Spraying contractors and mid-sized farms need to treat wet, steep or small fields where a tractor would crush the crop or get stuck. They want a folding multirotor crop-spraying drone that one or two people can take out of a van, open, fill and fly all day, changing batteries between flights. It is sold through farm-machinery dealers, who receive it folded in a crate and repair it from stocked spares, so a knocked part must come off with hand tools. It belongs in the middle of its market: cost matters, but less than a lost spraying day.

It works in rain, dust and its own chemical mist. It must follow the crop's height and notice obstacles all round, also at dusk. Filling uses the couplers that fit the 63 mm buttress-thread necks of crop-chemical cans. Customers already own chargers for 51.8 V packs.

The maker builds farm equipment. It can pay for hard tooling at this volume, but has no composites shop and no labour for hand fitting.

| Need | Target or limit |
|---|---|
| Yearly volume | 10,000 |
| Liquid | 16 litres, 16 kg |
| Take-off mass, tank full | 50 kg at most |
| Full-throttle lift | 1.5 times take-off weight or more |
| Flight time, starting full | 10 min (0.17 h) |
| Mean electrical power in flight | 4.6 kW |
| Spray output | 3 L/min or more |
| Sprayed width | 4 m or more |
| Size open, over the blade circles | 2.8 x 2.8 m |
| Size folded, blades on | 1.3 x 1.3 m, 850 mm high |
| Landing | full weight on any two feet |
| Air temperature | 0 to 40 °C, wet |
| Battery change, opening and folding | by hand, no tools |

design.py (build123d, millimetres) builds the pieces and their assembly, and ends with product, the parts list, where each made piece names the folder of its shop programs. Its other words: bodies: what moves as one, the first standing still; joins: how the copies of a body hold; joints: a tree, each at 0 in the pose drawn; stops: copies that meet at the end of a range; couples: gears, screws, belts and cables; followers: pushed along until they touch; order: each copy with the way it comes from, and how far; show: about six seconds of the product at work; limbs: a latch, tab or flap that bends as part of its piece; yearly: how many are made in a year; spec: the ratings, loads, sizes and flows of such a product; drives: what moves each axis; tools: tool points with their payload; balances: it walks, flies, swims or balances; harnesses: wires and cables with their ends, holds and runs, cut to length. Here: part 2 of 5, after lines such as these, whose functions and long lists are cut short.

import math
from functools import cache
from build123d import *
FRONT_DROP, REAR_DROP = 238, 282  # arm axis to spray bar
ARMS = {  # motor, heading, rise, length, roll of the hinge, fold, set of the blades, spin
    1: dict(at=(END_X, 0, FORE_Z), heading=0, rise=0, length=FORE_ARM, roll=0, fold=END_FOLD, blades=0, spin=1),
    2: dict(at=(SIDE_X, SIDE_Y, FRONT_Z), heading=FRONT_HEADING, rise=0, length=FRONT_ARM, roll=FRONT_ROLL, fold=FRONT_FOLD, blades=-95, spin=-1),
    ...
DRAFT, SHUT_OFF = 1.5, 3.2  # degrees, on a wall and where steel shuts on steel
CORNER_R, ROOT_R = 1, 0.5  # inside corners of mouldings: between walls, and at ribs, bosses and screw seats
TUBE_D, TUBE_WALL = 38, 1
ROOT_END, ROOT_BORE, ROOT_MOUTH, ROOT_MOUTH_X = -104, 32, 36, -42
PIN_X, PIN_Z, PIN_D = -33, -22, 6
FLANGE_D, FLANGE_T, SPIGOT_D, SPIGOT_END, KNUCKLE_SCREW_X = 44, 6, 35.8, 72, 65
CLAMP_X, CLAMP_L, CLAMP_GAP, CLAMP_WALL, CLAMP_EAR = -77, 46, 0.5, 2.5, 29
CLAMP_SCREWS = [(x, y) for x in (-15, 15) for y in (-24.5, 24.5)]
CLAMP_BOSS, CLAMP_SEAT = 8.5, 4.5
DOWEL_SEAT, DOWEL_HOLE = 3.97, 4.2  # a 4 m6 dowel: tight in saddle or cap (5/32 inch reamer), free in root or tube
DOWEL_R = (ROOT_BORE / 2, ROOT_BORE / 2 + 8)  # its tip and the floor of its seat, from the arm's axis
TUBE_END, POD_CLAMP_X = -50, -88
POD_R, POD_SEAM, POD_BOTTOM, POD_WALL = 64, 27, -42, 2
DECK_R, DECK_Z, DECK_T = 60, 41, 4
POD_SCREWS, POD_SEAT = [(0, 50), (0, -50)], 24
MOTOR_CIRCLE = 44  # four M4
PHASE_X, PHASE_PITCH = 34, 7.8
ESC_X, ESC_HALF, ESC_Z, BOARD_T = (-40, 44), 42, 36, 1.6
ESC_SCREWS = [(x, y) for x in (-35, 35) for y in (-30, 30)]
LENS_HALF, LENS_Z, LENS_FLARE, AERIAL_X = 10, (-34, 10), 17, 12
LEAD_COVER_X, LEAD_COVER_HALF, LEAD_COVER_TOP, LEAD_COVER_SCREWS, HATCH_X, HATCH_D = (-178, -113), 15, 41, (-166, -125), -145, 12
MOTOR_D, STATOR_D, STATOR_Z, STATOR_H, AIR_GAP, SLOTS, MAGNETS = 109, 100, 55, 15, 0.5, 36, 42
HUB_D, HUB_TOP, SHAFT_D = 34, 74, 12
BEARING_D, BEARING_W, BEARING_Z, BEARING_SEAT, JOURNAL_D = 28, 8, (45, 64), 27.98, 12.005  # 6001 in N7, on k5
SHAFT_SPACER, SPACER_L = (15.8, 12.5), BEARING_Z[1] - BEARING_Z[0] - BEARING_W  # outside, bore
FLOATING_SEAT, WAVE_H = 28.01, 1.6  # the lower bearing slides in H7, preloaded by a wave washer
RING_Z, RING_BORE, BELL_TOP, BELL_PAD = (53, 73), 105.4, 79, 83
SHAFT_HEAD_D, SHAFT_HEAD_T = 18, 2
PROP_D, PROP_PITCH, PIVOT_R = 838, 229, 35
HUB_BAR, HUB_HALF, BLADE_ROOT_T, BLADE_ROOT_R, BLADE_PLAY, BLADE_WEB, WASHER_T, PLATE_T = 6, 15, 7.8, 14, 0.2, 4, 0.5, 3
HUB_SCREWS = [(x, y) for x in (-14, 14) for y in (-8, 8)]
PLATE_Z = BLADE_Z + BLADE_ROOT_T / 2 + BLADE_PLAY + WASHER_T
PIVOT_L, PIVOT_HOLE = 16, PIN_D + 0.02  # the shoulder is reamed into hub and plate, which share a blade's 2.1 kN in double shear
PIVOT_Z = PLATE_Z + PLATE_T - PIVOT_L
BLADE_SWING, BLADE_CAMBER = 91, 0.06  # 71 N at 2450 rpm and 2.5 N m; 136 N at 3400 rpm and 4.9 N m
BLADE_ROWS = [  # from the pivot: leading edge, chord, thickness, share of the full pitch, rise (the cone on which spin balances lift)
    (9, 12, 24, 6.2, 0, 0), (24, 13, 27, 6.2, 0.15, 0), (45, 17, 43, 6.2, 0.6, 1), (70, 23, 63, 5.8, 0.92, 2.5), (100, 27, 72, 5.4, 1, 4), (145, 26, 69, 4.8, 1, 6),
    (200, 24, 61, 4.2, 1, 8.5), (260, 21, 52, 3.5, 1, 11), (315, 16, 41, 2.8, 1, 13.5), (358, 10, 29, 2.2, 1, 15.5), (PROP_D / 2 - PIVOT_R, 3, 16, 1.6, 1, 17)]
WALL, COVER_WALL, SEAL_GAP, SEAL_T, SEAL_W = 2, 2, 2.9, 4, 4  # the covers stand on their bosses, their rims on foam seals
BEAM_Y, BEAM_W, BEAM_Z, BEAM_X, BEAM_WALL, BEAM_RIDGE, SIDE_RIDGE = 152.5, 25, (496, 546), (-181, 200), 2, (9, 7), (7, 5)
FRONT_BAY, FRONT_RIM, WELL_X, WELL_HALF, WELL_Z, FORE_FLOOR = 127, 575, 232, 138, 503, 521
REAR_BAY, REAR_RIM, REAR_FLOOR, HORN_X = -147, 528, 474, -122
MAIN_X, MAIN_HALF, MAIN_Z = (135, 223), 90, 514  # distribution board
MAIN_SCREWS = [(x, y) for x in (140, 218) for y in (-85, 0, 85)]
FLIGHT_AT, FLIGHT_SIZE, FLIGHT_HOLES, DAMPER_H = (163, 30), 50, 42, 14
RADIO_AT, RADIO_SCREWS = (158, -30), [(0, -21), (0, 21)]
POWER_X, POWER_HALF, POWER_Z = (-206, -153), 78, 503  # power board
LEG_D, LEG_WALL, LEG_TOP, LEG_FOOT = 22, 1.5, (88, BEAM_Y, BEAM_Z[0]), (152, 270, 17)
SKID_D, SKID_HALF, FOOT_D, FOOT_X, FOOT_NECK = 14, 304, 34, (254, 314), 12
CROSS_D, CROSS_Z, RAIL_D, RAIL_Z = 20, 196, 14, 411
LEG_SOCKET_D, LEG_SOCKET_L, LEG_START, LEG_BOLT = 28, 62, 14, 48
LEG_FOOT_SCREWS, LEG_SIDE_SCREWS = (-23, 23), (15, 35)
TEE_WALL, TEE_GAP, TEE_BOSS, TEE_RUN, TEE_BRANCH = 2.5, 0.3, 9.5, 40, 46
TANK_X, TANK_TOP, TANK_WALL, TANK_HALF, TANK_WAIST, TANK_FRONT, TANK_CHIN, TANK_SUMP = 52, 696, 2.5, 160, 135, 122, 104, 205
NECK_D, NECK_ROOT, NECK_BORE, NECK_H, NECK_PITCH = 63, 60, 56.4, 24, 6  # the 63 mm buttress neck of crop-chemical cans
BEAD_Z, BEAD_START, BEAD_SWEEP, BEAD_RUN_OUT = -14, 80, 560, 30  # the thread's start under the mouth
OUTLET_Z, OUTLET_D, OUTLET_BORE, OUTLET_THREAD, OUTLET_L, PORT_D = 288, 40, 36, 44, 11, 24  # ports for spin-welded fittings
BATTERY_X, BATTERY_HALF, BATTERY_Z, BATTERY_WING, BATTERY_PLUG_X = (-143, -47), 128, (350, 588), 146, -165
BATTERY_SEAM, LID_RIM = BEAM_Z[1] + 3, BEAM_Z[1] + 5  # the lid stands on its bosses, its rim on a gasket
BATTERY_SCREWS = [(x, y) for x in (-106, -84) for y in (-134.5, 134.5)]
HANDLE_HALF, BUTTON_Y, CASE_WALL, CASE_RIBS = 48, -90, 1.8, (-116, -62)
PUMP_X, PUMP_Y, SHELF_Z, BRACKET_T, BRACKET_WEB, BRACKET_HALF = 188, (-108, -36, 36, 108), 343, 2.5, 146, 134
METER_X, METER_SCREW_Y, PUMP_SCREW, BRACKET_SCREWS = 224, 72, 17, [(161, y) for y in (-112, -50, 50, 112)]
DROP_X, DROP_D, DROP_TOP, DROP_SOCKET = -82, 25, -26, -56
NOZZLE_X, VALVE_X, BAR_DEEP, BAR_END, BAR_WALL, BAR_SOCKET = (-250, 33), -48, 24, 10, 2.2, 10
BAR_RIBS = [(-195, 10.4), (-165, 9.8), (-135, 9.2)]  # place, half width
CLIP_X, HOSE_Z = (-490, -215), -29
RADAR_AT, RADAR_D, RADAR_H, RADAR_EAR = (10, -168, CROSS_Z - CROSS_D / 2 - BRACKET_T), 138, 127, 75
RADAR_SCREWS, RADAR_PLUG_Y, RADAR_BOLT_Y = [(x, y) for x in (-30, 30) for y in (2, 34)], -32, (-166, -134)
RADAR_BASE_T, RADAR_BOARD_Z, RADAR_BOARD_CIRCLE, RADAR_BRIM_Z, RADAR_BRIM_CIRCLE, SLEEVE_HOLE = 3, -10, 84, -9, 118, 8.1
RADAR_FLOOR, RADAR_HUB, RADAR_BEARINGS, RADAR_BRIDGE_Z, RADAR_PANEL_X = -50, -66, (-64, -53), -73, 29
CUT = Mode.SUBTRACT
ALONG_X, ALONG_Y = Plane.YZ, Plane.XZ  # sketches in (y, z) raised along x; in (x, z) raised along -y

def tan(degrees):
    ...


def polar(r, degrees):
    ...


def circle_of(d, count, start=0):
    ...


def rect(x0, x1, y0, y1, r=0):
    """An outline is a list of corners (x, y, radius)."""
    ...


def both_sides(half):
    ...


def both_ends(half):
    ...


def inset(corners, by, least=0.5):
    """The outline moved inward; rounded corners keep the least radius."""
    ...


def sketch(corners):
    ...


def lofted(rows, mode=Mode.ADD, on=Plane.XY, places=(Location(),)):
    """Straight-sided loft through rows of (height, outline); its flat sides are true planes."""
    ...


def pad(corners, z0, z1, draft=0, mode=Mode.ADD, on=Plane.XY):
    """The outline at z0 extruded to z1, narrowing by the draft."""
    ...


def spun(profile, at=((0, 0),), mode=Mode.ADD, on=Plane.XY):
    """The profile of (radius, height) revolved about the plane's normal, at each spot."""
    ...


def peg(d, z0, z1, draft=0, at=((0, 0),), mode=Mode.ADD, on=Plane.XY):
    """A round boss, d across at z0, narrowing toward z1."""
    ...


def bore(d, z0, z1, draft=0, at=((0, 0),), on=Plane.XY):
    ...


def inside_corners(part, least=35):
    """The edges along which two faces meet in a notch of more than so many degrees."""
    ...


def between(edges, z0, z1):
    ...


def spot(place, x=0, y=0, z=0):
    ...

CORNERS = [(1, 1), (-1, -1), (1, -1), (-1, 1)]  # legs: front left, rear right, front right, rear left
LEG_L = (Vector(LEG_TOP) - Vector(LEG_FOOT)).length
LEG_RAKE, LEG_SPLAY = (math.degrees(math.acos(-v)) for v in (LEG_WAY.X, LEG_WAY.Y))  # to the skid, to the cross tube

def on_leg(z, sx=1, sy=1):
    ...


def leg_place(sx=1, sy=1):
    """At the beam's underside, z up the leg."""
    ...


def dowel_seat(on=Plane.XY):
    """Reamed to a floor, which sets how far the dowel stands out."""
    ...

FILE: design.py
def tube_holes(length, roll):
    """(x from the butt, turn from the top, diameter) of the holes in an arm tube."""
    return [(KNUCKLE_SCREW_X, roll + 90, 4.2), (KNUCKLE_SCREW_X, roll - 90, 4.2), (length + POD_CLAMP_X, 180, DOWEL_HOLE), (length + HATCH_X, 0, HATCH_D), *((length + x, 0, 2.3) for x in LEAD_COVER_SCREWS)]


def arm_tube(arm):
    length = ARMS[arm]["length"]
    with BuildPart() as tube:
        peg(TUBE_D, FLANGE_T, length + TUBE_END, on=ALONG_X)
        bore(TUBE_D - 2 * TUBE_WALL, 0, length, on=ALONG_X)
        for x, turn, d in tube_holes(length, ARMS[arm]["roll"]):
            bore(d, 0, TUBE_D, at=[(x, 0)], on=Plane(Rot(turn, 0, 0)))
    return tube.part


def make_fore_tube():
    return arm_tube(1)


def make_front_left_tube():
    return arm_tube(2)


def make_rear_left_tube():
    return arm_tube(3)


def make_aft_tube():
    return arm_tube(4)


def make_rear_right_tube():
    return arm_tube(5)


def make_front_right_tube():
    return arm_tube(6)


GROMMET_T, GROMMET_HOLE, GROMMET_SLIT, GROMMET_X = 4, 8.5, 0.8, (ROOT_END + 4, TUBE_END - 6)  # in the root, from the butt; in the tube, from the motor
GROMMET_D = (ROOT_BORE + 1, TUBE_D - 2 * TUBE_WALL + 1)


def grommet(d):
    with BuildPart() as disc:  # opens at its slit to go round the finished harness, and closes as it is pressed in
        spun(rect(GROMMET_HOLE / 2, d / 2, -GROMMET_T / 2, GROMMET_T / 2))
        pad(rect(0, d, -GROMMET_SLIT / 2, GROMMET_SLIT / 2), -GROMMET_T, GROMMET_T, mode=CUT)
    return disc.part


def make_root_grommet():
    return grommet(GROMMET_D[0])


def make_tube_grommet():
    return grommet(GROMMET_D[1])


@cache
def clamp_shell(flange):
    """Half of a tube clamp, not yet hollowed: an arch with a flange on each side."""
    with BuildPart() as shell:
        peg(TUBE_D + 2 * CLAMP_WALL, -CLAMP_L, CLAMP_L, on=ALONG_X)
        pad(rect(-CLAMP_L, CLAMP_L, -CLAMP_L, CLAMP_L), 0, flange)
        pad(rect(-CLAMP_L / 2, CLAMP_L / 2, -CLAMP_EAR, CLAMP_EAR, 5), CLAMP_GAP, 30, 2, Mode.INTERSECT)
    return shell.part


def make_clamp_cap(raw=False):
    with BuildPart() as cap:
        add(clamp_shell(3))
        peg(8.6, 2, CLAMP_BOSS, 2, CLAMP_SCREWS)
        peg(9, TUBE_D / 2, DOWEL_R[1] + 2.2, 2)
        bore(TUBE_D, -CLAMP_L, CLAMP_L, on=ALONG_X)
        if not raw:
            bore(4, 0, CLAMP_BOSS + 1, at=CLAMP_SCREWS)
            dowel_seat()
    return cap.part


DROP_OFFSET, DROP_SCREW = DROP_X - POD_CLAMP_X, 10


def make_drop_cap(raw=False):
    with BuildPart() as cap:
        add(clamp_shell(3))
        peg(8.6, 2, CLAMP_BOSS, 2, CLAMP_SCREWS)
        peg(DROP_D + 7.4, 10, -DROP_SOCKET, 1, [(DROP_OFFSET, 0)])
        bore(TUBE_D, -CLAMP_L, CLAMP_L, on=ALONG_X)
        with BuildPart(mode=CUT):  # cored down to the arch
            peg(DROP_D - 2.8, 1 - DROP_TOP, 15, 3, [(DROP_OFFSET, 0)])
            bore(TUBE_D + 7, -CLAMP_L, CLAMP_L, on=ALONG_X)
            pad(rect(-8, 4.5, -4.5, 4.5, 4), TUBE_D / 2, DOWEL_R[1] + 1.9, 3, CUT)  # leaves the dowel's boss
        if raw:
            bore(DROP_D - 0.6, -DROP_SOCKET, 0.5 - DROP_TOP, 2, [(DROP_OFFSET, 0)])
        else:
            bore(DROP_D + 0.1, -DROP_SOCKET, -DROP_TOP, at=[(DROP_OFFSET, 0)])
            bore(4, 0, CLAMP_BOSS + 1, at=CLAMP_SCREWS)
            dowel_seat()
            bore(4, 0, DROP_D, at=[(DROP_OFFSET, -DROP_SOCKET - DROP_SCREW)], on=ALONG_Y)
    return cap.part


# ======================================================== Pods and motors
MOTOR_SCREWS = circle_of(MOTOR_CIRCLE, 4, 45)
PHASE_WINDOW = rect(PHASE_X - 5, PHASE_X + 5, -PHASE_PITCH - 5, PHASE_PITCH + 5, 4)


def make_motor_mount(raw=False):
    under = DECK_Z - DECK_T
    with BuildPart() as mount:
        spun([(0, under), (DECK_R - 1.5, under, 1.5), (POD_R - 2.5, POD_SEAM), (POD_R, POD_SEAM), (DECK_R, DECK_Z, 2), (0, DECK_Z)])
        with BuildPart():  # neck: the skirt carried down to the tube, with two cheeks
            spun([(0, CLAMP_GAP), (POD_R + 0.7, CLAMP_GAP), (POD_R, POD_SEAM), (DECK_R, under + 0.5), (0, under + 0.5)])
            lofted([(0, rect(-70, -46, -21.4, 21.4)), (under + 1, rect(-70, -43.5, -22.7, 22.7))], Mode.INTERSECT)
            with BuildPart(mode=CUT):
                spun([(0, 0), (POD_R - 1.6, 0), (POD_R - 2.5, POD_SEAM), (DECK_R - 1, under + 1), (0, under + 1)])
                lofted([(0, rect(-70, -30, -19.1, 19.1)), (under + 1, rect(-70, -30, -18, 18))], Mode.INTERSECT)
        add(Pos(POD_CLAMP_X, 0, 0) * clamp_shell(CLAMP_SEAT))
        with BuildPart():
            peg(TUBE_D + 4.6, POD_CLAMP_X, -55, on=ALONG_X)
            bore(2 * POD_R - 2, 0, POD_SEAM)
            split(bisect_by=Plane.XY.offset(CLAMP_GAP))
        for y in (-11, 0, 11):  # cooling ribs that brace the neck
            lofted([(16, rect(-109, -62.8, y - 1.8, y + 1.8)), (30, rect(-108, -61.5, y - 1.3, y + 1.3)), (36, rect(-84, -59.5, y - 1.1, y + 1.1))])
        bore(TUBE_D, POD_CLAMP_X - CLAMP_L, -55, on=ALONG_X)
        peg(BEARING_D - 0.1, DECK_Z, BEARING_Z[0] - WAVE_H, 2)  # pilot of the motor, and seat of its wave washer
        bore(22.4, under, BEARING_Z[0], 3)
        pad(PHASE_WINDOW, DECK_Z + 1, under - 1, -3, CUT)
        peg(8, under, POD_SEAT, 2, POD_SCREWS)
        peg(7, under, ESC_Z, 3, ESC_SCREWS)
        bore(4.4, 0, CLAMP_SEAT, -3, [(POD_CLAMP_X + x, y) for x, y in CLAMP_SCREWS])
        if not raw:
            spun([(0, under), (4.5, under), (2.25, under + 2.25), (2.25, DECK_Z), (0, DECK_Z)], MOTOR_SCREWS, CUT)
            bore(3, ESC_Z, DECK_Z, at=ESC_SCREWS)
            bore(3, POD_SEAT, POD_SEAT + 7.5, at=POD_SCREWS)
            bore(2.5, POD_SEAT, POD_SEAT + 10, at=POD_SCREWS)
    return mount.part


def make_phase_grommet():
    under = DECK_Z - DECK_T
    with BuildPart() as plug:  # seals the deck round the motor's leads; the controller presses its flange home
        pad(inset(PHASE_WINDOW, -1.6), under + 0.2, ESC_Z, 3)
        pad(inset(PHASE_WINDOW, -0.6), under, DECK_Z + 3, 3)
        bore(3.2, ESC_Z, DECK_Z + 3, at=[(PHASE_X, k * PHASE_PITCH) for k in (-1, 0, 1)])
    return plug.part


KEEL = [(POD_SEAM - 4, (-55, 62.5, 30)), (-16, (-53, 51, 28)), (POD_BOTTOM, (-32, 45, 25))]  # height: back, nose, half width
KEEL_SLOPE = math.degrees(math.atan((KEEL[0][1][1] - KEEL[2][1][1]) / (KEEL[0][0] - KEEL[2][0])))
LENS = Pos(KEEL[2][1][1] + (sum(LENS_Z) / 2 - POD_BOTTOM) * tan(KEEL_SLOPE), 0, sum(LENS_Z) / 2) * Rot(0, 90 + KEEL_SLOPE, 0)
LENS_PLAN = rect((LENS_Z[0] - LENS_Z[1]) / 2, (LENS_Z[1] - LENS_Z[0]) / 2, -LENS_HALF, LENS_HALF, 7)


@cache
def pod_body(t):
    with BuildPart() as body:
        spun([(0, POD_SEAM + bool(t)), (POD_R - t, POD_SEAM + bool(t)), (POD_R - 0.4 - t, 16 + 0.6 * t, 8 - t), (34, 1.15 * t - 1), (0, 1.15 * t - 1)])
        lofted([(z + t * (z == POD_BOTTOM), inset(both_sides([(nose, 12.5, 4), (nose - 12, half, 10), (back - 0.5 * t * (z == POD_BOTTOM), half, 8)]), t)) for z, (back, nose, half) in KEEL])
        bore(7.5 + 2 * t, POD_SEAT - POD_WALL + t, -3, -2, POD_SCREWS)
    return body.part


def pod_notch():
    with BuildPart() as notch:
        peg(TUBE_D + 0.8, -70, -44, on=ALONG_X)
        pad(both_ends([(21.8, -0.6, 0), (23, POD_SEAM + 2, 0)]), -70, -44, on=ALONG_X)
    return notch.part


def make_pod_cover():
    with BuildPart() as pod:
        add(pod_body(0))
        add([pod_body(POD_WALL), pod_notch()], mode=CUT)
        fillet(between(inside_corners(pod.part), POD_SEAT - POD_WALL, POD_SEAT), ROOT_R)
        fillet([edge for edge in inside_corners(pod.part, 40) if edge.length > 2 * POD_WALL], CORNER_R)
        pad(inset(LENS_PLAN, 0.9), -3, 2, -LENS_FLARE, CUT, Plane(LENS))
        bore(3.4, POD_SEAT - 3, POD_SEAT + 1, at=POD_SCREWS)
        bore(6.5, POD_BOTTOM - 1, POD_BOTTOM + 3, at=[(AERIAL_X, 0)])  # takes the stud of a link antenna, or vents
        bore(3, POD_BOTTOM - 1, POD_BOTTOM + 3, at=[(-22, 0)])  # drain
    return pod.part


def make_lamp_lens():
    with BuildPart() as lens:
        pad(inset(LENS_PLAN, -1.5), 0, 1.2, 3)
        spun([(0, 1), (4.4, 1), (2.6, 1.9), (0, 2.1)], [(9 * k - 13.5, 0) for k in range(4)])  # a lenslet for each lamp
        pad(inset(LENS_PLAN, 0.1), 0, -2, LENS_FLARE)
        pad(inset(LENS_PLAN, 1.8), -2, -0.4, 3, CUT)
    return lens.part


LEAD_COVER_Z = math.sqrt((TUBE_D / 2) ** 2 - (LEAD_COVER_HALF - 1) ** 2)
LEAD_COVER_SEAT = TUBE_D / 2 + 3.2


@cache
def lead_cover_body(t):
    plan = rect(*LEAD_COVER_X, -LEAD_COVER_HALF, LEAD_COVER_HALF, 0 if t else 4)
    roof = rect(LEAD_COVER_X[0] + 20, LEAD_COVER_X[1] - 3, -11, 11, 0 if t else 3)
    with BuildPart() as body:
        lofted([(LEAD_COVER_Z - bool(t), inset(plan, t)), (LEAD_COVER_TOP - 7 - 0.6 * t, inset(plan, 0.8 + t)), (LEAD_COVER_TOP - t, inset(roof, 0.6 * t))])
        if t:
            fillet(between(body.edges(), LEAD_COVER_Z, LEAD_COVER_TOP), 3.6 - t)
        bore(6.5 + 1.6 * t, LEAD_COVER_SEAT - 2.2 * t, LEAD_COVER_TOP + 1, -1, [(x, 0) for x in LEAD_COVER_SCREWS])
    return body.part


def make_lead_cover():
    with BuildPart() as cover:
        add(lead_cover_body(0))
        add(lead_cover_body(1.8), mode=CUT)
        fillet(inside_corners(cover.part), 0.45)
        bore(TUBE_D, LEAD_COVER_X[0] - 1, LEAD_COVER_X[1] + 1, on=ALONG_X)
        bore(3.2, 0, LEAD_COVER_TOP, at=[(x, 0) for x in LEAD_COVER_SCREWS])
    return cover.part


BASE_LIP_D, BASE_BOSS = 24.5, DECK_Z + 8.5


def base_drains():
    with BuildPart() as drains:  # from the lightening holes out under the rim
        for k in (1, 3, 5, 7):
            pad(rect(44, MOTOR_D / 2 + 4, -4, 4), DECK_Z - 1, DECK_Z + 3.2, 5, on=Plane(Rot(0, 0, 45 * k)))
    return drains.part


def make_motor_base(raw=False):
    stock, rim = 0.5 * raw, RING_Z[0] - 1.5
    with BuildPart() as base:
        spun([(0, DECK_Z), (MOTOR_D / 2 + 2, DECK_Z), (MOTOR_D / 2, rim), (MOTOR_D / 2 - 1.5, rim), (MOTOR_D / 2 - 2, DECK_Z + 2, 1), (HUB_D / 2 + 2, DECK_Z + 2, 1), (HUB_D / 2 + 1.5, STATOR_Z + stock),
              (HUB_D / 2 + 2 * stock, STATOR_Z + stock), (HUB_D / 2 + stock, HUB_TOP - 0.5), (HUB_D / 2 - 0.5 + stock, HUB_TOP), (0, HUB_TOP)])
        peg(9, DECK_Z + 1, BASE_BOSS, 2, MOTOR_SCREWS)
        pad(PHASE_WINDOW, DECK_Z - 1, DECK_Z + 3, -3, CUT)
        bore(20, DECK_Z - 1, DECK_Z + 3, -3, circle_of(78, 8)[1:])  # lightening holes
        add(base_drains(), mode=CUT)
        lip = BEARING_Z[1] + BEARING_W
        if raw:
            bore(BEARING_D - 0.6, DECK_Z, lip - stock, 1.8)
            bore(BASE_LIP_D - 1, lip - 1, HUB_TOP, 3)
        else:
            spun([(0, DECK_Z), (BEARING_D / 2 + 0.5, DECK_Z), (FLOATING_SEAT / 2, DECK_Z + 0.5), (FLOATING_SEAT / 2, BEARING_Z[1] - 2), (BEARING_SEAT / 2, BEARING_Z[1] - 1),
                  (BEARING_SEAT / 2, lip), (BASE_LIP_D / 2, lip), (BASE_LIP_D / 2, HUB_TOP), (0, HUB_TOP)], mode=CUT)
            bore(4, DECK_Z, BASE_BOSS, at=MOTOR_SCREWS)
    return base.part


def make_shaft_spacer():
    with BuildPart() as spacer:  # the shaft screw clamps through it, not through the balls
        peg(SHAFT_SPACER[0], 0, SPACER_L)
        bore(SHAFT_SPACER[1], 0, SPACER_L)
    return spacer.part


SHAFT_PRESS, SHAFT_TAP, SHAFT_DRILL = 12.05, 11, 14
SHAFT_PROFILE = [(SHAFT_D / 2 - 0.5, BEARING_Z[0] + 0.5), (JOURNAL_D / 2, BEARING_Z[0] + 1), (JOURNAL_D / 2, BEARING_Z[1] + BEARING_W + 0.5), (SHAFT_PRESS / 2, BEARING_Z[1] + BEARING_W + 1),
                 (SHAFT_PRESS / 2, BELL_PAD), (SHAFT_HEAD_D / 2, BELL_PAD), (SHAFT_HEAD_D / 2, BELL_PAD + SHAFT_HEAD_T)]


def make_motor_shaft():
    low, high = SHAFT_PROFILE[0][1], SHAFT_PROFILE[-1][1]
    with BuildPart() as shaft:
        spun([(0, low), *SHAFT_PROFILE, (0, high)])
        bore(5, low, low + SHAFT_TAP)
        bore(4.2, low, low + SHAFT_DRILL)
    return shaft.part


BELL_SPIGOT, BELL_SEAT, BELL_UNDER = RING_Z[1] - 2.5, BEARING_Z[1] + BEARING_W, HUB_TOP + 2.5


def make_motor_bell(raw=False):
    stock = 0.5 * raw
    with BuildPart() as bell:
        spun([(0, BELL_SEAT - stock), (8.2, BELL_SEAT - stock), (8.6, BELL_UNDER, 1), (50, BELL_UNDER, 1), (50.6, BELL_SPIGOT), (RING_BORE / 2 - 0.03 + 0.6 * stock, BELL_SPIGOT),
              (RING_BORE / 2 - 0.03 + stock, RING_Z[1] - stock), (MOTOR_D / 2, RING_Z[1] - stock), (MOTOR_D / 2 - 0.2, BELL_TOP, 2.5), (22, BELL_TOP, 1), (21, BELL_PAD), (0, BELL_PAD)])
        bore(17, BELL_UNDER - 1, BELL_TOP + 1, -4, circle_of(2 * PIVOT_R, 8))  # vents
        if raw:
            bore(SHAFT_D - 1, BELL_SEAT - stock, BELL_PAD, 3)
        else:
            bore(SHAFT_D, BELL_SEAT, BELL_PAD)
            bore(4, BELL_UNDER - 1, BELL_PAD, at=HUB_SCREWS)
    return bell.part


# ======================================================== Propellers
PIVOTS = [(PIVOT_R, 0), (-PIVOT_R, 0)]
HUB_PLAN = rect(-PIVOT_R - HUB_HALF + 2, PIVOT_R + HUB_HALF - 2, -HUB_HALF, HUB_HALF, 13)
HUB_BOSS = 7


def make_propeller_hub(raw=False):
    top, stop = PLATE_Z - BELL_PAD, PIVOT_R - BLADE_ROOT_R - 0.2
    with BuildPart() as hub:
        pad(HUB_PLAN, 0, HUB_BAR, 2)
        pad(rect(-stop, stop, 0.5 - HUB_HALF, HUB_HALF - 0.5, 2), HUB_BAR, top, 2)  # spaces the clamp plate and stops the folded blades
        peg(11, 0, -HUB_BOSS, 2, PIVOTS)
        bore(SHAFT_HEAD_D + 0.1, 0, top, -2.5)
        bore(4.4, 0, top, -2.5, HUB_SCREWS)
        bore(6, 0, top, -2.5, [(15, 0), (-15, 0)])  # corings
        bore(4, HUB_BAR, -HUB_BOSS, 2.8, PIVOTS)
        if not raw:
            bore(5, -HUB_BOSS, HUB_BAR, at=PIVOTS)
            bore(PIN_D, PIVOT_Z - BELL_PAD, HUB_BAR, at=PIVOTS)
    return hub.part


def make_clamp_plate():
    with BuildPart() as plate:
        pad(HUB_PLAN, 0, PLATE_T)
        bore(4.5, 0, PLATE_T, at=HUB_SCREWS)
        bore(PIVOT_HOLE, 0, PLATE_T, at=PIVOTS)
        bore(12, 0, PLATE_T)
    return plate.part


def blade_section(row, spin):
    """Points of the back and of the face, each from the leading to the trailing edge."""
    x, lead, chord, thick, share, rise = row
    slope = share * PROP_PITCH / (2 * math.pi * (x + PIVOT_R))
    sides = []
    for side in (1, -1):
        points = []
        for c in (0, 0.04, 0.14, 0.3, 0.5, 0.75, 1):
            y, full = lead - c * chord, 2.7 * c ** 0.55 * (1 - c)
            points.append(Vector(x, spin * y, rise + y * slope + share * 4 * BLADE_CAMBER * chord * c * (1 - c) + side * (0.45 + (thick / 2 - 0.45) * full)))
        sides.append(points)
    return sides


def blade(spin):
    sections = []
    for row in BLADE_ROWS:
        back, face = blade_section(row, spin)
        with BuildLine() as foil:
            Spline(*back)
            Line(back[-1], face[-1])
            Spline(*face[::-1])
            Line(face[0], back[0])
        sections.append(Face(foil.wire()))
    with BuildPart() as part:
        loft(sections)
        root = both_sides([(17, BLADE_ROOT_R, 3), (-BLADE_ROOT_R, BLADE_ROOT_R, BLADE_ROOT_R - 0.1)])
        lofted([(-BLADE_ROOT_T / 2, inset(root, 0.1)), (0, root), (BLADE_ROOT_T / 2, inset(root, 0.1))])
        bore(PIN_D + 0.2, -BLADE_ROOT_T, BLADE_ROOT_T)
        for s in (1, -1):  # cored under the washers; the upper pocket takes the friction ring
            with BuildPart(mode=CUT):
                pad(inset(both_sides([(18.6, BLADE_ROOT_R, 5), root[1]]), 3.6), s * BLADE_ROOT_T / 2, s * BLADE_WEB / 2, 3)
                bore(13, s * 1.5, s * 5, 3)
    return part.part


def make_blade_ccw():
    return blade(1)


def make_blade_cw():
    return blade(-1)


# ======================================================== Landing gear
LEG_PAD, LEG_UPSTAND = 4, 3


def beam_in_leg(sx):
    """The beam's underside, as seen from a left leg's socket."""
    return leg_place(sx, 1).inverse() * Pos(on_leg(LEG_TOP[2], sx, 1))


def leg_socket(sx, raw):
    beam, edge = beam_in_leg(sx), BEAM_W / 2
    with BuildPart() as socket:
        pad([(-15, -LEG_PAD, 0), (edge + LEG_UPSTAND + 1.5, -LEG_PAD, 0), (edge + LEG_UPSTAND, 10, 0), (edge + LEG_UPSTAND, 42, 0), (edge, 42, 0), (edge, 0, 1), (-15, 0, 0)],
            -40, 40, on=Plane(beam * ALONG_X.location))
        pad(both_ends([(30, -LEG_PAD, 0), (10, 42, 6)]), -30, 30, mode=Mode.INTERSECT, on=Plane(beam * ALONG_Y.location))
        with BuildPart() as barrel:
            peg(LEG_SOCKET_D, -LEG_SOCKET_L, 4, -0.8)
            split(bisect_by=Plane(beam).offset(-1), keep=Keep.BOTTOM)
        if raw:
            bore(LEG_D - 1, -LEG_SOCKET_L, -LEG_START, DRAFT)
        else:
            bore(LEG_D + 0.1, -LEG_SOCKET_L, -LEG_START)
            bore(4.2, -20, 20, at=[(0, -LEG_BOLT)], on=ALONG_X)
            bore(4.5, -LEG_PAD - 1, 1, at=[(x, 0) for x in LEG_FOOT_SCREWS], on=Plane(beam))
            bore(4.5, -edge + 1, -edge - 6, at=[(0, z) for z in LEG_SIDE_SCREWS], on=Plane(beam * ALONG_Y.location))
        bore(LEG_D - 4, -LEG_START - 1, -5, 3)
    return socket.part


def make_leg_socket_a(raw=False):
    return leg_socket(1, raw)


def make_leg_socket_b(raw=False):
    return leg_socket(-1, raw)


LEG_END = round(LEG_L - SKID_D / 2 - 4)
CROSS_HALF, RAIL_HALF = round(on_leg(CROSS_Z).Y - 17), round(on_leg(RAIL_Z).X - 15)


def plain_tube(d, wall, z0, z1):
    peg(d, z0, z1)
    bore(d - 2 * wall, z0, z1)

def make_leg():
    with BuildPart() as leg:
        plain_tube(LEG_D, LEG_WALL, -LEG_END, -LEG_START)
        bore(4.2, -20, 20, at=[(0, -LEG_BOLT)], on=ALONG_X)
    return leg.part


def make_skid():
    with BuildPart() as skid:
        plain_tube(SKID_D, 2, -SKID_HALF, SKID_HALF)
    return skid.part


def make_cross_tube():
    with BuildPart() as tube:
        plain_tube(CROSS_D, 1, -CROSS_HALF, CROSS_HALF)
        bore(SLEEVE_HOLE, -20, 20, at=[(0, -y) for y in RADAR_BOLT_Y], on=ALONG_Y)
    return tube.part


def make_guide_rail():
    with BuildPart() as rail:
        plain_tube(RAIL_D, 1, -RAIL_HALF, RAIL_HALF)
    return rail.part


TEES = {"skid": (SKID_D, LEG_D, LEG_RAKE), "cross": (LEG_D, CROSS_D, LEG_SPLAY), "rail": (LEG_D, RAIL_D, LEG_RAKE)}  # run, branch, angle between them


def tee_screws(kind):
    run, branch, angle = TEES[kind]
    return [(-12, -run / 2 - 3.6), (12, -run / 2 - 3.6), tuple(spot(Rot(0, 0, angle), TEE_BRANCH - 14, -branch / 2 - 3.6)[:2])]


def tee_bores(kind):
    run, branch, angle = TEES[kind]
    with BuildPart() as bores:
        peg(run, -TEE_RUN, TEE_RUN, on=ALONG_X)
        spun([(0, 0), (min(run, branch) / 2 - 2, 0), (branch / 2, run / 2 + 3.5), (branch / 2, TEE_BRANCH + 1), (0, TEE_BRANCH + 1)], on=Plane(Rot(0, 0, angle) * ALONG_X.location))
    return bores.part


def tee_half(kind, side):
    """The run lies along x, the halves meet on z = 0. The cap (side 1) takes the heads, the body the threads."""
    run, branch, angle = TEES[kind]
    turned = Rot(0, 0, angle)
    with BuildPart() as half:
        for d, x0, x1, place in ((run, -TEE_RUN / 2, TEE_RUN / 2, Location()), (branch, 0, TEE_BRANCH, turned)):
            with BuildPart():
                r = d / 2 + TEE_WALL
                waist = [(run / 2 + 1, x0), (r, x0 + run / 2 + 2)] if d > run else [(r, x0)]
                spun([(0, x0), *waist, (r, x1), (0, x1)], on=Plane(place * ALONG_X.location))
                pad(rect(x0, x1, -30, 30), side * TEE_GAP, side * 20, DRAFT, Mode.INTERSECT, Plane(place))
        peg(8, side * TEE_GAP, side * (TEE_BOSS if side < 0 else 4), 1, tee_screws(kind))
        add(tee_bores(kind), mode=CUT)
        if side > 0:
            bore(3.1, 0, 4, -1, tee_screws(kind))
            bore(5.8, 4, 16, -1, tee_screws(kind))
        else:
            bore(2.4, 0, -16, 0.5, tee_screws(kind))
    return half.part


def make_skid_tee_cap():
    return tee_half("skid", 1)


def make_skid_tee_body():
    return tee_half("skid", -1)


def make_cross_tee_cap():
    return tee_half("cross", 1)


def make_cross_tee_body():
    return tee_half("cross", -1)


def make_rail_tee_cap():
    return tee_half("rail", 1)


def make_rail_tee_body():
    return tee_half("rail", -1)


def make_foot():
    length, deep = FOOT_X[1] - FOOT_X[0], SKID_HALF - FOOT_X[0]
    with BuildPart() as foot:
        facets = lambda across: [(*polar(across / 2 / math.cos(math.pi / 8), 22.5 + 45 * k), 2) for k in range(8)]
        lofted([(0, facets(FOOT_D - 12)), (FOOT_NECK, facets(FOOT_D)), (length - 11, facets(FOOT_D - 0.1)), (length, facets(FOOT_D - 13))])
        bore(SKID_D - 0.4, 0, deep)
        bore(4, 0, deep - 10, 0.5, circle_of(24, 8, 22.5))  # cushioning cores
    return foot.part


# ======================================================== Tank and battery
TANK_BELLY = [  # height, back, front, half width, corner radius
    (TANK_SUMP, 20, 84, 44, 16), (240, -34, TANK_CHIN - 2, TANK_WAIST - 9, 22), (252, -40, TANK_CHIN, TANK_WAIST, 22), (292, -40, TANK_CHIN, TANK_WAIST, 22), (316, -21, TANK_CHIN, TANK_WAIST, 22),
    (327, -21, TANK_CHIN + 3.5, TANK_WAIST, 22), (346, -21, TANK_FRONT, TANK_WAIST, 22), (BEAM_Z[1] - 8, -21, TANK_FRONT, TANK_WAIST, 22),
    (BEAM_Z[1] - 3, -22, TANK_FRONT, TANK_WAIST + 1, 22), (BEAM_Z[1] + 6, -28, TANK_FRONT, TANK_WAIST + 8, 22)]
TANK_HEAD = [(BEAM_Z[1], -30, TANK_FRONT, TANK_HALF, 12), (TANK_TOP - 7, -30, TANK_FRONT, TANK_HALF, 12), (TANK_TOP - 2, -28, TANK_FRONT - 2, TANK_HALF - 2, 11), (TANK_TOP, -23, TANK_FRONT - 7, TANK_HALF - 7, 8)]
TANK_GRIP, GRIP_Y = [(TANK_TOP - 7, 3, 101, 46, 9), (TANK_TOP + 3, 13, 91, 40.5, 8), (730, 42, 62, 39, 6), (734, 47, 57, 36, 3)], 108


BAY_HALF = BEAM_Y - BEAM_W / 2
TANK_LAND = [(120, BEAM_Z[0] - 52, 0), (BAY_HALF + 1.2, BEAM_Z[0] - 8, 0), (BAY_HALF + 1.2, BEAM_Z[0] + 0.1, 0), (BAY_HALF - 0.3, BEAM_Z[0] + 0.3, 0), (BAY_HALF - 0.3, BEAM_Z[1] - 14, 0),
             (120, BEAM_Z[1] - 4, 0)]  # fills the bay, and its bead snaps under the beam; turned round, it lands on a leg socket
TANK_RECESS, TANK_FLUTE = rect(84, 140, 654, 678, 8), (4, 37, 262, 440)  # finger hold in the head's front; flute down each side


def tank_rows(rows, t, y=0):
    """Level sections t inside the skin; their sides lean in from the mould's parting."""
    def wall(column, s):
        line = [(s * row[column], row[0], 0) for row in rows]
        return [(s * out, z) for out, z, _ in inset([(-200, rows[0][0], 0), *line, (-200, rows[-1][0], 0)], t)[1:-1]]

    def at(line, z):
        (a, za), (b, zb) = next((pair for pair in zip(line, line[1:]) if z <= pair[1][1]), line[-2:])
        return round(a + (b - a) * (z - za) / (zb - za), 3)

    walls, radii, sections = (wall(1, -1), wall(2, 1), wall(3, 1)), [(max(row[4] - t, 1), row[0]) for row in rows], []
    for z in sorted(z for line in walls for _, z in line):
        if not sections or z - sections[-1][0] > 0.4:
            back, front, half, radius = (at(line, z) for line in (*walls, radii))
            side = [(x, half - abs(x - TANK_X) * tan(1), r) for x, r in ((front, radius), (TANK_X, 0), (back, radius))]
            sections.append((z, [(a, b + y, r) for a, b, r in both_sides(side)]))
    return sections


@cache
def tank_body(t):
    with BuildPart() as body:
        lofted(tank_rows(TANK_BELLY, t))
        lofted(tank_rows(TANK_HEAD, t))
        for s in (1, -1):  # two ridges to lift it by
            lofted(tank_rows(TANK_GRIP, t, s * GRIP_Y))
            land, recess = ([(s * y, z, r) for y, z, r in outline] for outline in (TANK_LAND, TANK_RECESS))
            lofted([(x, [(y - s * back, z, r) for y, z, r in inset(land, t)]) for x, back in ((TANK_X - 44 + t / 4, 9), (TANK_X - 26 + t / 4, 0.4), (TANK_X - t / 2, 0), (TANK_X + 6 - t / 2, 8))], on=ALONG_X)
            lofted([(TANK_FRONT + 1, inset(recess, -1.4 * t)), (TANK_FRONT - 6 - t, inset(recess, 4 - 0.5 * t))], CUT, ALONG_X)
            back, front, low, high = TANK_FLUTE
            floor = TANK_WAIST - (TANK_X - back) * tan(1) - t
            flute = lambda lift: [(x, s * (floor + y + lift), 0) for x, y in ((back - 44, -2.1), (back, -1.5), (front - 6, -1.2), (front + 3, 1.6), (back - 44, 4))]
            lofted([(low, flute(2.6)), (low + 10, flute(0)), (high - 10, flute(0)), (high, flute(2.6))], CUT)
        r, top = NECK_ROOT / 2 - t, TANK_TOP + NECK_H + bool(t)
        spun([(0, TANK_TOP - 5 - 0.4 * t), (r + 8, TANK_TOP - 5 - 0.4 * t), (r, TANK_TOP + 3 - 0.4 * t), (r, top), (0, top)], [(TANK_X, 0)])
        if not t:
            with Locations(Pos(TANK_X, 0, top + BEAD_Z) * Rot(0, 0, BEAD_START)):
                add(neck_thread())
    return body.part


def neck_thread():
    root, crest = NECK_ROOT / 2, NECK_D / 2
    section = [(root - 0.3, -1.3), (crest, -0.8), (crest, 0.2), (root - 0.3, 2)]
    with BuildPart() as bead:
        with BuildLine() as path:
            Helix(NECK_PITCH, NECK_PITCH * BEAD_SWEEP / 360, root)
        sweep(Plane.XZ * sketch(section), path.wire(), is_frenet=True)
        for end, s in ((0, -1), (BEAD_SWEEP, 1)):  # both ends run out to a point, which lifts the cap's lugs
            stations = [(end + s * (BEAD_RUN_OUT * k / 3 - 1), 0.96 - 0.28 * k) for k in range(4)]
            loft([Pos(0, 0, NECK_PITCH * angle / 360) * Rot(0, 0, angle) * (Plane.XZ * sketch([(min(r - 0.1, root + (r - root) * size), z * size) for r, z in section])) for angle, size in stations])
    return bead.part


def make_tank():
    with BuildPart() as tank:
        add(tank_body(0))
        add(tank_body(TANK_WALL), mode=CUT)
        bore(NECK_BORE, TANK_TOP - 2, TANK_TOP + NECK_H, at=[(TANK_X, 0)])
        bore(OUTLET_D, TANK_CHIN - 6, TANK_CHIN + 1, at=[(0, OUTLET_Z)], on=ALONG_X)
        bore(PORT_D, TANK_SUMP - 1, TANK_SUMP + 6, at=[(TANK_X, 0)])
    return tank.part


CAP_DEEP, CAP_SEAL, CAP_BORE, CAP_LUGS = 18, 2, NECK_D + 0.6, (100, 220, 340)
SEAL_D, LUG_W = CAP_BORE + 0.8, 21


def lug_plane(angle):
    """A lug bears on the underside of the neck's thread, and climbs with it."""
    return Plane(Rot(0, 0, angle) * Pos(0, 0, BEAD_Z - 1.25 + NECK_PITCH * (angle - BEAD_START) / 360) * Rot(math.degrees(NECK_PITCH / (math.pi * NECK_ROOT)), 0, 0))


def lug_window(angle):
    """Outside the sealing band, a tapered blade of the mould reaches down to a lug."""
    low, high, inner = lug_plane(angle).origin.Z - 0.5, CAP_SEAL + 3, NECK_ROOT / 2 + 0.2
    with BuildPart() as window:
        spun([(inner, low), (CAP_BORE / 2 + 0.45, low), (CAP_BORE / 2 + 0.65, high), (inner - (high - low) * tan(SHUT_OFF), high)])
        pad(rect(10, NECK_D, -LUG_W / 2 - 0.2, LUG_W / 2 + 0.2), low, high, -SHUT_OFF, Mode.INTERSECT, Plane(Rot(0, 0, angle)))
        split(bisect_by=lug_plane(angle))
    return window.part


def make_tank_cap():
    r = CAP_BORE / 2
    with BuildPart() as cap:
        spun([(0, -CAP_DEEP), (r + 3, -CAP_DEEP), (r + 2.5, CAP_SEAL + 2.5, 1), (0, CAP_SEAL + 2.5)])
        peg(4.4, -CAP_DEEP, CAP_SEAL, 2, circle_of(CAP_BORE + 5.4, 12))
        spun([(0, -CAP_DEEP), (r + 0.2, -CAP_DEEP), (r, CAP_SEAL), (0, CAP_SEAL)], mode=CUT)
        for angle in CAP_LUGS:
            with BuildPart():
                spun(rect(NECK_ROOT / 2 + 0.25, r + 1, -CAP_DEEP, 0))
                lofted([(z, rect(10, NECK_D, back - LUG_W / 2, LUG_W / 2 - back)) for z, back in ((0, 0), (-0.8, 0.1), (-2.4, 4))], Mode.INTERSECT, lug_plane(angle))  # with ramped ends
            add(lug_window(angle), mode=CUT)
        bore(10, 0, 10)
    return cap.part


def make_cap_seal():
    with BuildPart() as seal:
        plain_tube(SEAL_D, 6, -0.5, CAP_SEAL)
    return seal.part


BATTERY_PLAN = both_sides([(BATTERY_X[1] + 2, BATTERY_WING, 6), (HORN_X + 2, BATTERY_WING, 6), (HORN_X + 2, BATTERY_HALF + 3, 3), (BATTERY_X[0] - 2, BATTERY_HALF + 3, 10),
                           (BATTERY_X[0] - 2, 35, 4), (BATTERY_PLUG_X - 17, 35, 6)])
PLUG_HOLE = rect(BATTERY_PLUG_X - 7, BATTERY_PLUG_X + 7, -24, 24, 2)
BATTERY_MID = sum(BATTERY_X) / 2


@cache
def battery_body(t):
    with BuildPart() as body:
        plan = rect(*BATTERY_X, -BATTERY_HALF, BATTERY_HALF, 12)
        lofted([(BATTERY_SEAM + bool(t), inset(plan, t)), (BATTERY_Z[0] + 4 + 0.4 * t, inset(plan, 2.5 + t)), (BATTERY_Z[0] + 2.4 * bool(t), inset(plan, 6.5 + 0.1 * t))])
    return body.part


VENT_AT = (-75, -100)


def make_battery_case():
    with BuildPart() as case:  # aluminium, which takes the cells' heat to the rotors' wash
        add(battery_body(0))
        pad(BATTERY_PLAN, BATTERY_SEAM, BEAM_Z[1], 2)
        for x in CASE_RIBS:  # centre it between the beams before the blades meet
            lofted([(z, rect(x - t, x + t, -half, half)) for z, t, half in ((BEAM_Z[1] + 1, 1.9, BAY_HALF - 0.2), (BEAM_Z[1] - 30, 1.5, BAY_HALF - 0.6), (BEAM_Z[1] - 70, 1, BATTERY_HALF - 2))])
        add(battery_body(CASE_WALL), mode=CUT)
        pad(PLUG_HOLE, BATTERY_SEAM, BEAM_Z[1], -2, CUT)
        bore(3.3, BATTERY_SEAM, BEAM_Z[1], -2, BATTERY_SCREWS)
        bore(10, BATTERY_Z[0], BATTERY_Z[0] + 3, at=[VENT_AT])
    return case.part


@cache
def battery_lid_body(t):
    with BuildPart() as body:
        pad(inset(BATTERY_PLAN, t), LID_RIM - bool(t), BATTERY_Z[1] - t, 1)
    return body.part


def make_battery_lid():
    with BuildPart() as lid:
        add(battery_lid_body(0))
        add(battery_lid_body(2.5), mode=CUT)
        fillet(inside_corners(lid.part), 1.25)
        peg(6, BATTERY_SEAM, BATTERY_Z[1] - 1, -0.6, BATTERY_SCREWS)
        fillet(inside_corners(lid.part), ROOT_R)
        bore(2.4, BATTERY_SEAM, BATTERY_SEAM + 12, 0.5, BATTERY_SCREWS)
        bore(5.5, BATTERY_Z[1] - 3, BATTERY_Z[1], at=[(BATTERY_MID, s * HANDLE_HALF) for s in (1, -1)])
        bore(7.2, BATTERY_Z[1] - 3, BATTERY_Z[1], at=[(BATTERY_MID, BUTTON_Y)])
    return lid.part


# ======================================================== Spray system
def bent(line, t, r):
    """Section of a bent sheet from its outer line, which turns left at each bend; r is the inner radius."""
    ways = [Vector(b[0] - a[0], b[1] - a[1]).normalized() for a, b in zip(line, line[1:])]
    inner = []
    for p, u, v in zip(line, ways[:1] + ways, ways + ways[-1:]):
        shift = Vector(-u.Y - v.Y, u.X + v.X) * (t / (1 + u.dot(v)))
        inner.append((p[0] + shift.X, p[1] + shift.Y))
    radius = lambda k, size: size if 0 < k < len(line) - 1 else 0
    return [(*p, radius(k, r + t)) for k, p in enumerate(line)] + [(*p, radius(k, r)) for k, p in enumerate(inner)][::-1]


BRACKET_LIP, SHELF_END, BRACKET_R, BRACKET_HOLE = 170, 232, 4, 4.5
SHELF_HOLES = [(14, [(PUMP_X, y) for y in PUMP_Y]), (9, BRACKET_SCREWS), (4.5, [(PUMP_X, y + s * PUMP_SCREW) for y in PUMP_Y for s in (1, -1)] + [(METER_X, s * METER_SCREW_Y) for s in (1, -1)])]
WEB_WINDOWS = [rect(y - 32, y + 32, SHELF_Z + 24, WELL_Z - 24, 10) for y in (-84, 0, 84)]


def make_pump_bracket():
    with BuildPart() as bracket:
        pad(bent([(BRACKET_LIP, WELL_Z), (BRACKET_WEB, WELL_Z), (BRACKET_WEB, SHELF_Z), (SHELF_END, SHELF_Z)], BRACKET_T, BRACKET_T), -BRACKET_HALF, BRACKET_HALF, on=ALONG_Y)
        fillet([edge for edge in bracket.edges().filter_by(Axis.Z) if edge.center().X > BRACKET_LIP - 1], BRACKET_R)
        for d, spots in SHELF_HOLES:
            bore(d, SHELF_Z - 1, SHELF_Z + 4, at=spots)
        bore(BRACKET_HOLE, WELL_Z - 4, WELL_Z + 1, at=BRACKET_SCREWS)
        for window in WEB_WINDOWS:
            pad(window, BRACKET_WEB - 1, BRACKET_WEB + 4, mode=CUT, on=ALONG_X)
    return bracket.part


def drop_ends(drop):
    return -drop - BAR_DEEP + BAR_WALL + ROOT_R, DROP_TOP


def drop_holes(drop):
    return [(DROP_SOCKET + DROP_SCREW, 4.2), (-drop + BAR_SOCKET / 2, 2.3)]


def drop_tube(drop):
    with BuildPart() as tube:
        plain_tube(DROP_D, 1, *drop_ends(drop))
        for z, d in drop_holes(drop):
            bore(d, 0, -DROP_D, at=[(0, z)], on=ALONG_Y)
    return tube.part


def make_front_drop_tube():
    return drop_tube(FRONT_DROP)


def make_rear_drop_tube():
    return drop_tube(REAR_DROP)


FITTING_NECK = rect(-6.1, 6.1, -6.1, 6.1, 3)  # keeps a nozzle body or valve from turning in the bar


@cache
def bar_body(t):
    inner, outer = NOZZLE_X
    with BuildPart() as body:
        pad(inset(both_sides([(outer + 14, 13, 10), (VALVE_X + 30, 11, 20), (VALVE_X + 8, 16.5, 20), (DROP_X - 12, 16.5, 20), (DROP_X - 36, 10, 20), (inner - 14, 13, 10)]), t), bool(t), -BAR_DEEP - 1, DRAFT)
        pad(inset([(inner - 30, 9, 0), (inner - 30, -BAR_END, 0), (inner + 16, -BAR_END, 5), (inner + 36, -BAR_DEEP, 8), (outer - 36, -BAR_DEEP, 8), (outer - 16, -BAR_END, 5), (outer + 30, -BAR_END, 0), (outer + 30, 9, 0)], t),
            -30, 30, mode=Mode.INTERSECT, on=ALONG_Y)
    return body.part


def make_spray_bar(raw=False):
    with BuildPart() as bar:
        add(bar_body(0))
        add(bar_body(BAR_WALL), mode=CUT)
        fillet(inside_corners(bar.part), CORNER_R)
        for x, half in BAR_RIBS:
            pad(rect(x - 0.9, x + 0.9, -half, half), 1 - BAR_DEEP, -6, 0.6)
        fillet(inside_corners(bar.part), ROOT_R)
        socket, floor = (DROP_D + 5.6) / 2, BAR_WALL - BAR_DEEP
        with BuildPart():  # the drop tube's socket, on a rounded foot
            spun([(0, floor - 1), (socket + 1.4, floor - 1), (socket + 1.4, floor - 0.05), (socket, floor + 0.05, CORNER_R), (socket - (BAR_SOCKET - floor) * tan(0.6), BAR_SOCKET), (0, BAR_SOCKET)], [(DROP_X, 0)])
            pad(rect(DROP_X - 20, DROP_X + 20, -socket - 0.2, socket + 0.2), -BAR_DEEP, BAR_SOCKET + 1, mode=Mode.INTERSECT)
        seat = (DROP_D + 0.05) / 2
        spun([(0, floor), (seat, floor, ROOT_R), (seat + (BAR_SOCKET - floor) * tan(0.55), BAR_SOCKET), (0, BAR_SOCKET)], [(DROP_X, 0)], CUT)
        for x in (*NOZZLE_X, VALVE_X):
            pad(inset(FITTING_NECK, -0.15), -BAR_DEEP - 1, 0, mode=CUT, on=Plane((x, 0, 0)))
        bore(3, -BAR_DEEP - 1, 0, at=[(x, 0) for x in (-205, -180, -150, -120)])  # drains
        if not raw:
            bore(3.2, 0, -DROP_D, at=[(DROP_X, BAR_SOCKET / 2)], on=ALONG_Y)
    return bar.part


def make_hose_clip():
    """About its own z, which lies along the arm; the eye is toward -y."""
    with BuildPart() as clip:
        for s in (1, -1):
            peg(TUBE_D + 3.6, 0, s * 3, 1)
            peg(10, 0, s * 3, 1, [(0, HOSE_Z)])
            pad(rect(-2, 2, HOSE_Z, -TUBE_D / 2), 0, s * 3, 1)
        bore(TUBE_D - 1, -3, 3)  # stretched onto the tube
        bore(5.7, -3, 3, at=[(0, HOSE_Z)])
    return clip.part


# ======================================================== Radar
GASKET_T, GASKET_GAP, GASKET_HOLE = 3, 2, 7  # closed-cell foam, squeezed by a third
RADAR_EARS, RADAR_SEAM = circle_of(2 * RADAR_EAR, 4, 45), -RADAR_BASE_T - GASKET_GAP
RADAR_STRAP = (on_leg(CROSS_Z).X // 1 + 11, 108, (-177, -123), 14)  # half length, half length of the flanges, width, their height
RADAR_BOLTS = [(s * round(on_leg(CROSS_Z).X, 2), y) for s in (1, -1) for y in RADAR_BOLT_Y]
RADAR_STRAP_HOLES = RADAR_BOLTS + [(RADAR_AT[0] + x, RADAR_AT[1] + y) for x, y in RADAR_SCREWS]
RADAR_BOARD_SCREWS, RADAR_BRIM_SCREWS = circle_of(RADAR_BOARD_CIRCLE, 3, 90), circle_of(RADAR_BRIM_CIRCLE, 3, 30)
RADAR_TAPS = [(RADAR_SCREWS, 4, 3.3, 0, -6.6), (RADAR_BOARD_SCREWS, 3, 2.5, RADAR_BOARD_Z, 5.4), (RADAR_BRIM_SCREWS, 3, 2.5, RADAR_BRIM_Z, 5)]  # thread, drill, mouth, depth


def make_radar_bracket():
    half, flange, (y0, y1), high = RADAR_STRAP
    with BuildPart() as bracket:
        pad(bent([(y0 - 8, high), (y0 - 8, 0), (y1 + 8, 0), (y1 + 8, high)], BRACKET_T, BRACKET_T), -flange, flange, on=ALONG_X)
        pad(rect(-half, half, y0, y1, 5), 0, BRACKET_T)
        bore(4.5, 0, BRACKET_T, at=RADAR_STRAP_HOLES)
    return bracket.part


def eared(z0, z1, draft):
    peg(RADAR_D, z0, z1, draft)
    for k in range(4):
        pad(rect(60, RADAR_EAR + 5.5, -6, 6, 5), z0, z1, draft, on=Plane(Rot(0, 0, 45 + 90 * k)))


def make_radar_base(raw=False):
    with BuildPart() as base:
        eared(0, -RADAR_BASE_T, 3)
        peg(9, -1, RADAR_BOARD_Z + 0.3, 3, RADAR_SCREWS)  # blind bosses
        peg(GASKET_HOLE - 0.2, -1, RADAR_SEAM, 3, RADAR_EARS)  # stops that set the gasket's squeeze
        peg(7.5, -1, RADAR_BOARD_Z, 3, RADAR_BOARD_SCREWS)
        peg(7.5, -1, RADAR_BRIM_Z, 3, RADAR_BRIM_SCREWS)
        bore(16.2, 0, -RADAR_BASE_T, -3, [(0, RADAR_PLUG_Y)])
        if not raw:
            for spots, d, core, z, deep in RADAR_TAPS:
                bore(d, z, z + deep, at=spots)
                bore(core, z, z + deep + math.copysign(1.1, deep), at=spots)
            bore(3, 0, RADAR_SEAM, at=RADAR_EARS)
    return base.part


def make_radar_gasket():
    with BuildPart() as gasket:
        eared(0, GASKET_T, 0)
        bore(RADAR_D - 8, 0, GASKET_T)
        bore(GASKET_HOLE, 0, GASKET_T, at=RADAR_EARS)
    return gasket.part


@cache
def radome_body(t):
    with BuildPart() as body:
        spun([(0, RADAR_SEAM + bool(t)), (RADAR_D / 2 - 0.3 - t, RADAR_SEAM + bool(t)), (RADAR_D / 2 - 2.5 - t, 14 - RADAR_H + 0.3 * t, 12 - t), (RADAR_D / 2 - 10 - 0.6 * t, t - RADAR_H, 8 - t), (0, t - RADAR_H)])
        spun([(r, t - RADAR_H + z) for r, z in ((5, -0.2), (6, 0.8), (RADAR_D / 2 - 23, 0.8), (RADAR_D / 2 - 22, -0.2))], mode=CUT)  # sunk panel in its floor, round the sprue's land
    return body.part


def make_radome():
    with BuildPart() as radome:
        add(radome_body(0))
        eared(RADAR_SEAM, RADAR_SEAM - 3, 2)
        add(radome_body(COVER_WALL), mode=CUT)
        bore(3.4, 0, -10, at=RADAR_EARS)
    return radome.part


RADAR_LEAD_R, RADAR_SEAT, RADAR_LIP_D = 18, 15.985, 14  # N7 seat of the lower 688 bearing, and the lip that it stands on
RADAR_FLOATING_SEAT, RADAR_SPACER = 16.01, (10.4, 8.2, RADAR_BEARINGS[1] - RADAR_BEARINGS[0] - 5)  # the upper one slides in H7; outside, bore, length
RADAR_BORE = [(16.8, RADAR_BEARINGS[1] + 5), (RADAR_FLOATING_SEAT, RADAR_BEARINGS[1] + 4.6), (RADAR_FLOATING_SEAT, RADAR_BEARINGS[0] + 7), (RADAR_SEAT, RADAR_BEARINGS[0] + 6),
              (RADAR_SEAT, RADAR_BEARINGS[0]), (RADAR_LIP_D, RADAR_BEARINGS[0])]


def make_radar_housing(raw=False):
    stock, top, brim, lip = 0.4 * raw, RADAR_BEARINGS[1] + 5, RADAR_BRIM_Z, RADAR_BEARINGS[0]
    with BuildPart() as housing:
        spun([(0, top), (21.5, top, 1), (22.5, -19, 2), (51.5, -19, 1), (52.5, brim, 2), (63, brim), (62.9, brim - 2), (54.4, brim - 2, 1), (53.4, -21, 2), (24.4, -21, 1), (23.4, RADAR_FLOOR, 2),
              (12, RADAR_FLOOR), (11.8, RADAR_FLOOR - 5 - stock), (10 + 2 * stock, RADAR_FLOOR - 5 - stock), (10 + stock, RADAR_HUB), (0, RADAR_HUB)])
        bore(3.6, brim + 1, brim - 3, 3, RADAR_BRIM_SCREWS)
        bore(5, top + 2, RADAR_FLOOR - 1, 3, [(0, RADAR_LEAD_R)])
        if raw:
            bore(16 - 2 * stock, top, lip + stock, 2)
            bore(RADAR_LIP_D - 0.4, lip + 1, RADAR_HUB, 3)
        else:
            spun([(0, top), *((d / 2, z) for d, z in RADAR_BORE), (RADAR_LIP_D / 2, RADAR_HUB), (0, RADAR_HUB)], mode=CUT)
    return housing.part


BRIDGE_T, BRIDGE_HALF, BRIDGE_DEEP, BRIDGE_SCREWS, PANEL_SCREWS = 3, 20, 22, [(0, 12), (0, -12)], [(12, -14), (-12, -14)]
CLIP_GROOVE, ROTOR_SEAT, RADAR_JOURNAL = (7.6, 0.9), 7.96, 8.004  # DIN 471 8; bonded; k5
CLIP_Z = RADAR_BRIDGE_Z - BRIDGE_T - 0.8
RADAR_SHAFT = [(3.7, CLIP_Z - 1.7), (ROTOR_SEAT / 2, CLIP_Z - 1.4), (ROTOR_SEAT / 2, RADAR_BEARINGS[0] - 0.5), (RADAR_JOURNAL / 2, RADAR_BEARINGS[0]), (RADAR_JOURNAL / 2, RADAR_BEARINGS[1] + 5),
               (5.2, RADAR_BEARINGS[1] + 5), (5.2, RADAR_BEARINGS[1] + 7), (7.5, RADAR_BEARINGS[1] + 7), (7.5, RADAR_BEARINGS[1] + 9)]


def make_radar_shaft():
    with BuildPart() as shaft:  # hollow, for the power coil's leads
        spun([(2.25, RADAR_SHAFT[0][1]), *RADAR_SHAFT, (2.25, RADAR_SHAFT[-1][1])])
        spun(rect(CLIP_GROOVE[0] / 2, 5, CLIP_Z, CLIP_Z + CLIP_GROOVE[1]), mode=CUT)
    return shaft.part


def make_radar_spacer():
    outside, inside, length = RADAR_SPACER
    with BuildPart() as spacer:  # between the inner rings: the shaft is pressed home on it, not on the balls
        peg(outside, 0, length)
        bore(inside, 0, length)
    return spacer.part


def make_radar_bridge():
    with BuildPart() as bridge:
        pad(bent([(RADAR_PANEL_X, -BRIDGE_DEEP), (RADAR_PANEL_X, 0), (-RADAR_PANEL_X, 0), (-RADAR_PANEL_X, -BRIDGE_DEEP)], BRIDGE_T, BRIDGE_T), -BRIDGE_HALF, BRIDGE_HALF, on=ALONG_Y)
        bore(8, 1, -3)
        bore(3.4, 1, -3, at=BRIDGE_SCREWS)
        bore(3, -40, 40, at=PANEL_SCREWS, on=ALONG_X)
    return bridge.part


ESC_PLAN = rect(*ESC_X, -ESC_HALF, ESC_HALF, 6)
MAIN_PLAN = rect(*MAIN_X, -MAIN_HALF, MAIN_HALF, 4)
POWER_PLAN = rect(*POWER_X, -POWER_HALF, POWER_HALF, 4)
FLIGHT_PLAN = rect(-FLIGHT_SIZE / 2, FLIGHT_SIZE / 2, -FLIGHT_SIZE / 2, FLIGHT_SIZE / 2, 3)
FLIGHT_SCREWS = [(sx * FLIGHT_HOLES / 2, sy * FLIGHT_HOLES / 2) for sx, sy in CORNERS]
DAMPERS = [(FLIGHT_AT[0] + x, FLIGHT_AT[1] + y) for x, y in FLIGHT_SCREWS]
MAIN_HOLES = MAIN_SCREWS + DAMPERS + [(RADIO_AT[0] + x, RADIO_AT[1] + y) for x, y in RADIO_SCREWS]
PAD_PLAN, PAD_T, PAD_HOLE, ESC_INLET_X = rect(-28, 27, -40, 40, 3), 1.2, 25, -7
FOAM_T, FOAM_W, SOCKET_FLANGE = 3, 3.5, BEAM_Z[1] - 5
POST_D, SOCKET_POSTS = 3, [(BATTERY_PLUG_X + x, y) for x in (-5.8, 0, 5.8) for y in (-22.7, -16.9, -11.1, 11.1, 16.9, 22.7)]
PHASES = ("PHASE_U", "PHASE_V", "PHASE_W")
VOLTS, ARM_RATED, AUX_AMPS = 51.8, 25, 3  # an arm at the motor's rated torque; pumps and avionics
LINK_AMPS, PACK_AMPS = (3 * ARM_RATED + AUX_AMPS) / 2, 6 * ARM_RATED + AUX_AMPS
DATA_NETS, DATA_PIN_D, DATA_PINS = ("CANH", "CANL", "GND"), 1.2, [(BATTERY_PLUG_X + x, 0) for x in (-4, 0, 4)]  # the third tells the pack that it is seated
MOTOR_NETS, PUMP_NETS, TACHO_NETS = ([f"{name}{n}" for n in range(1, count + 1)] for name, count in (("MOTOR", 6), ("PUMP", 4), ("TACHO", 4)))
REAR_LINK, RADIO_LINK = (*MOTOR_NETS[2:5], "TELEMETRY", "GND", "CANH", "CANL"), ("+12V", "GND", "RADIO_TX", "RADIO_RX", "VIDEO")  # nets from pin 1 on
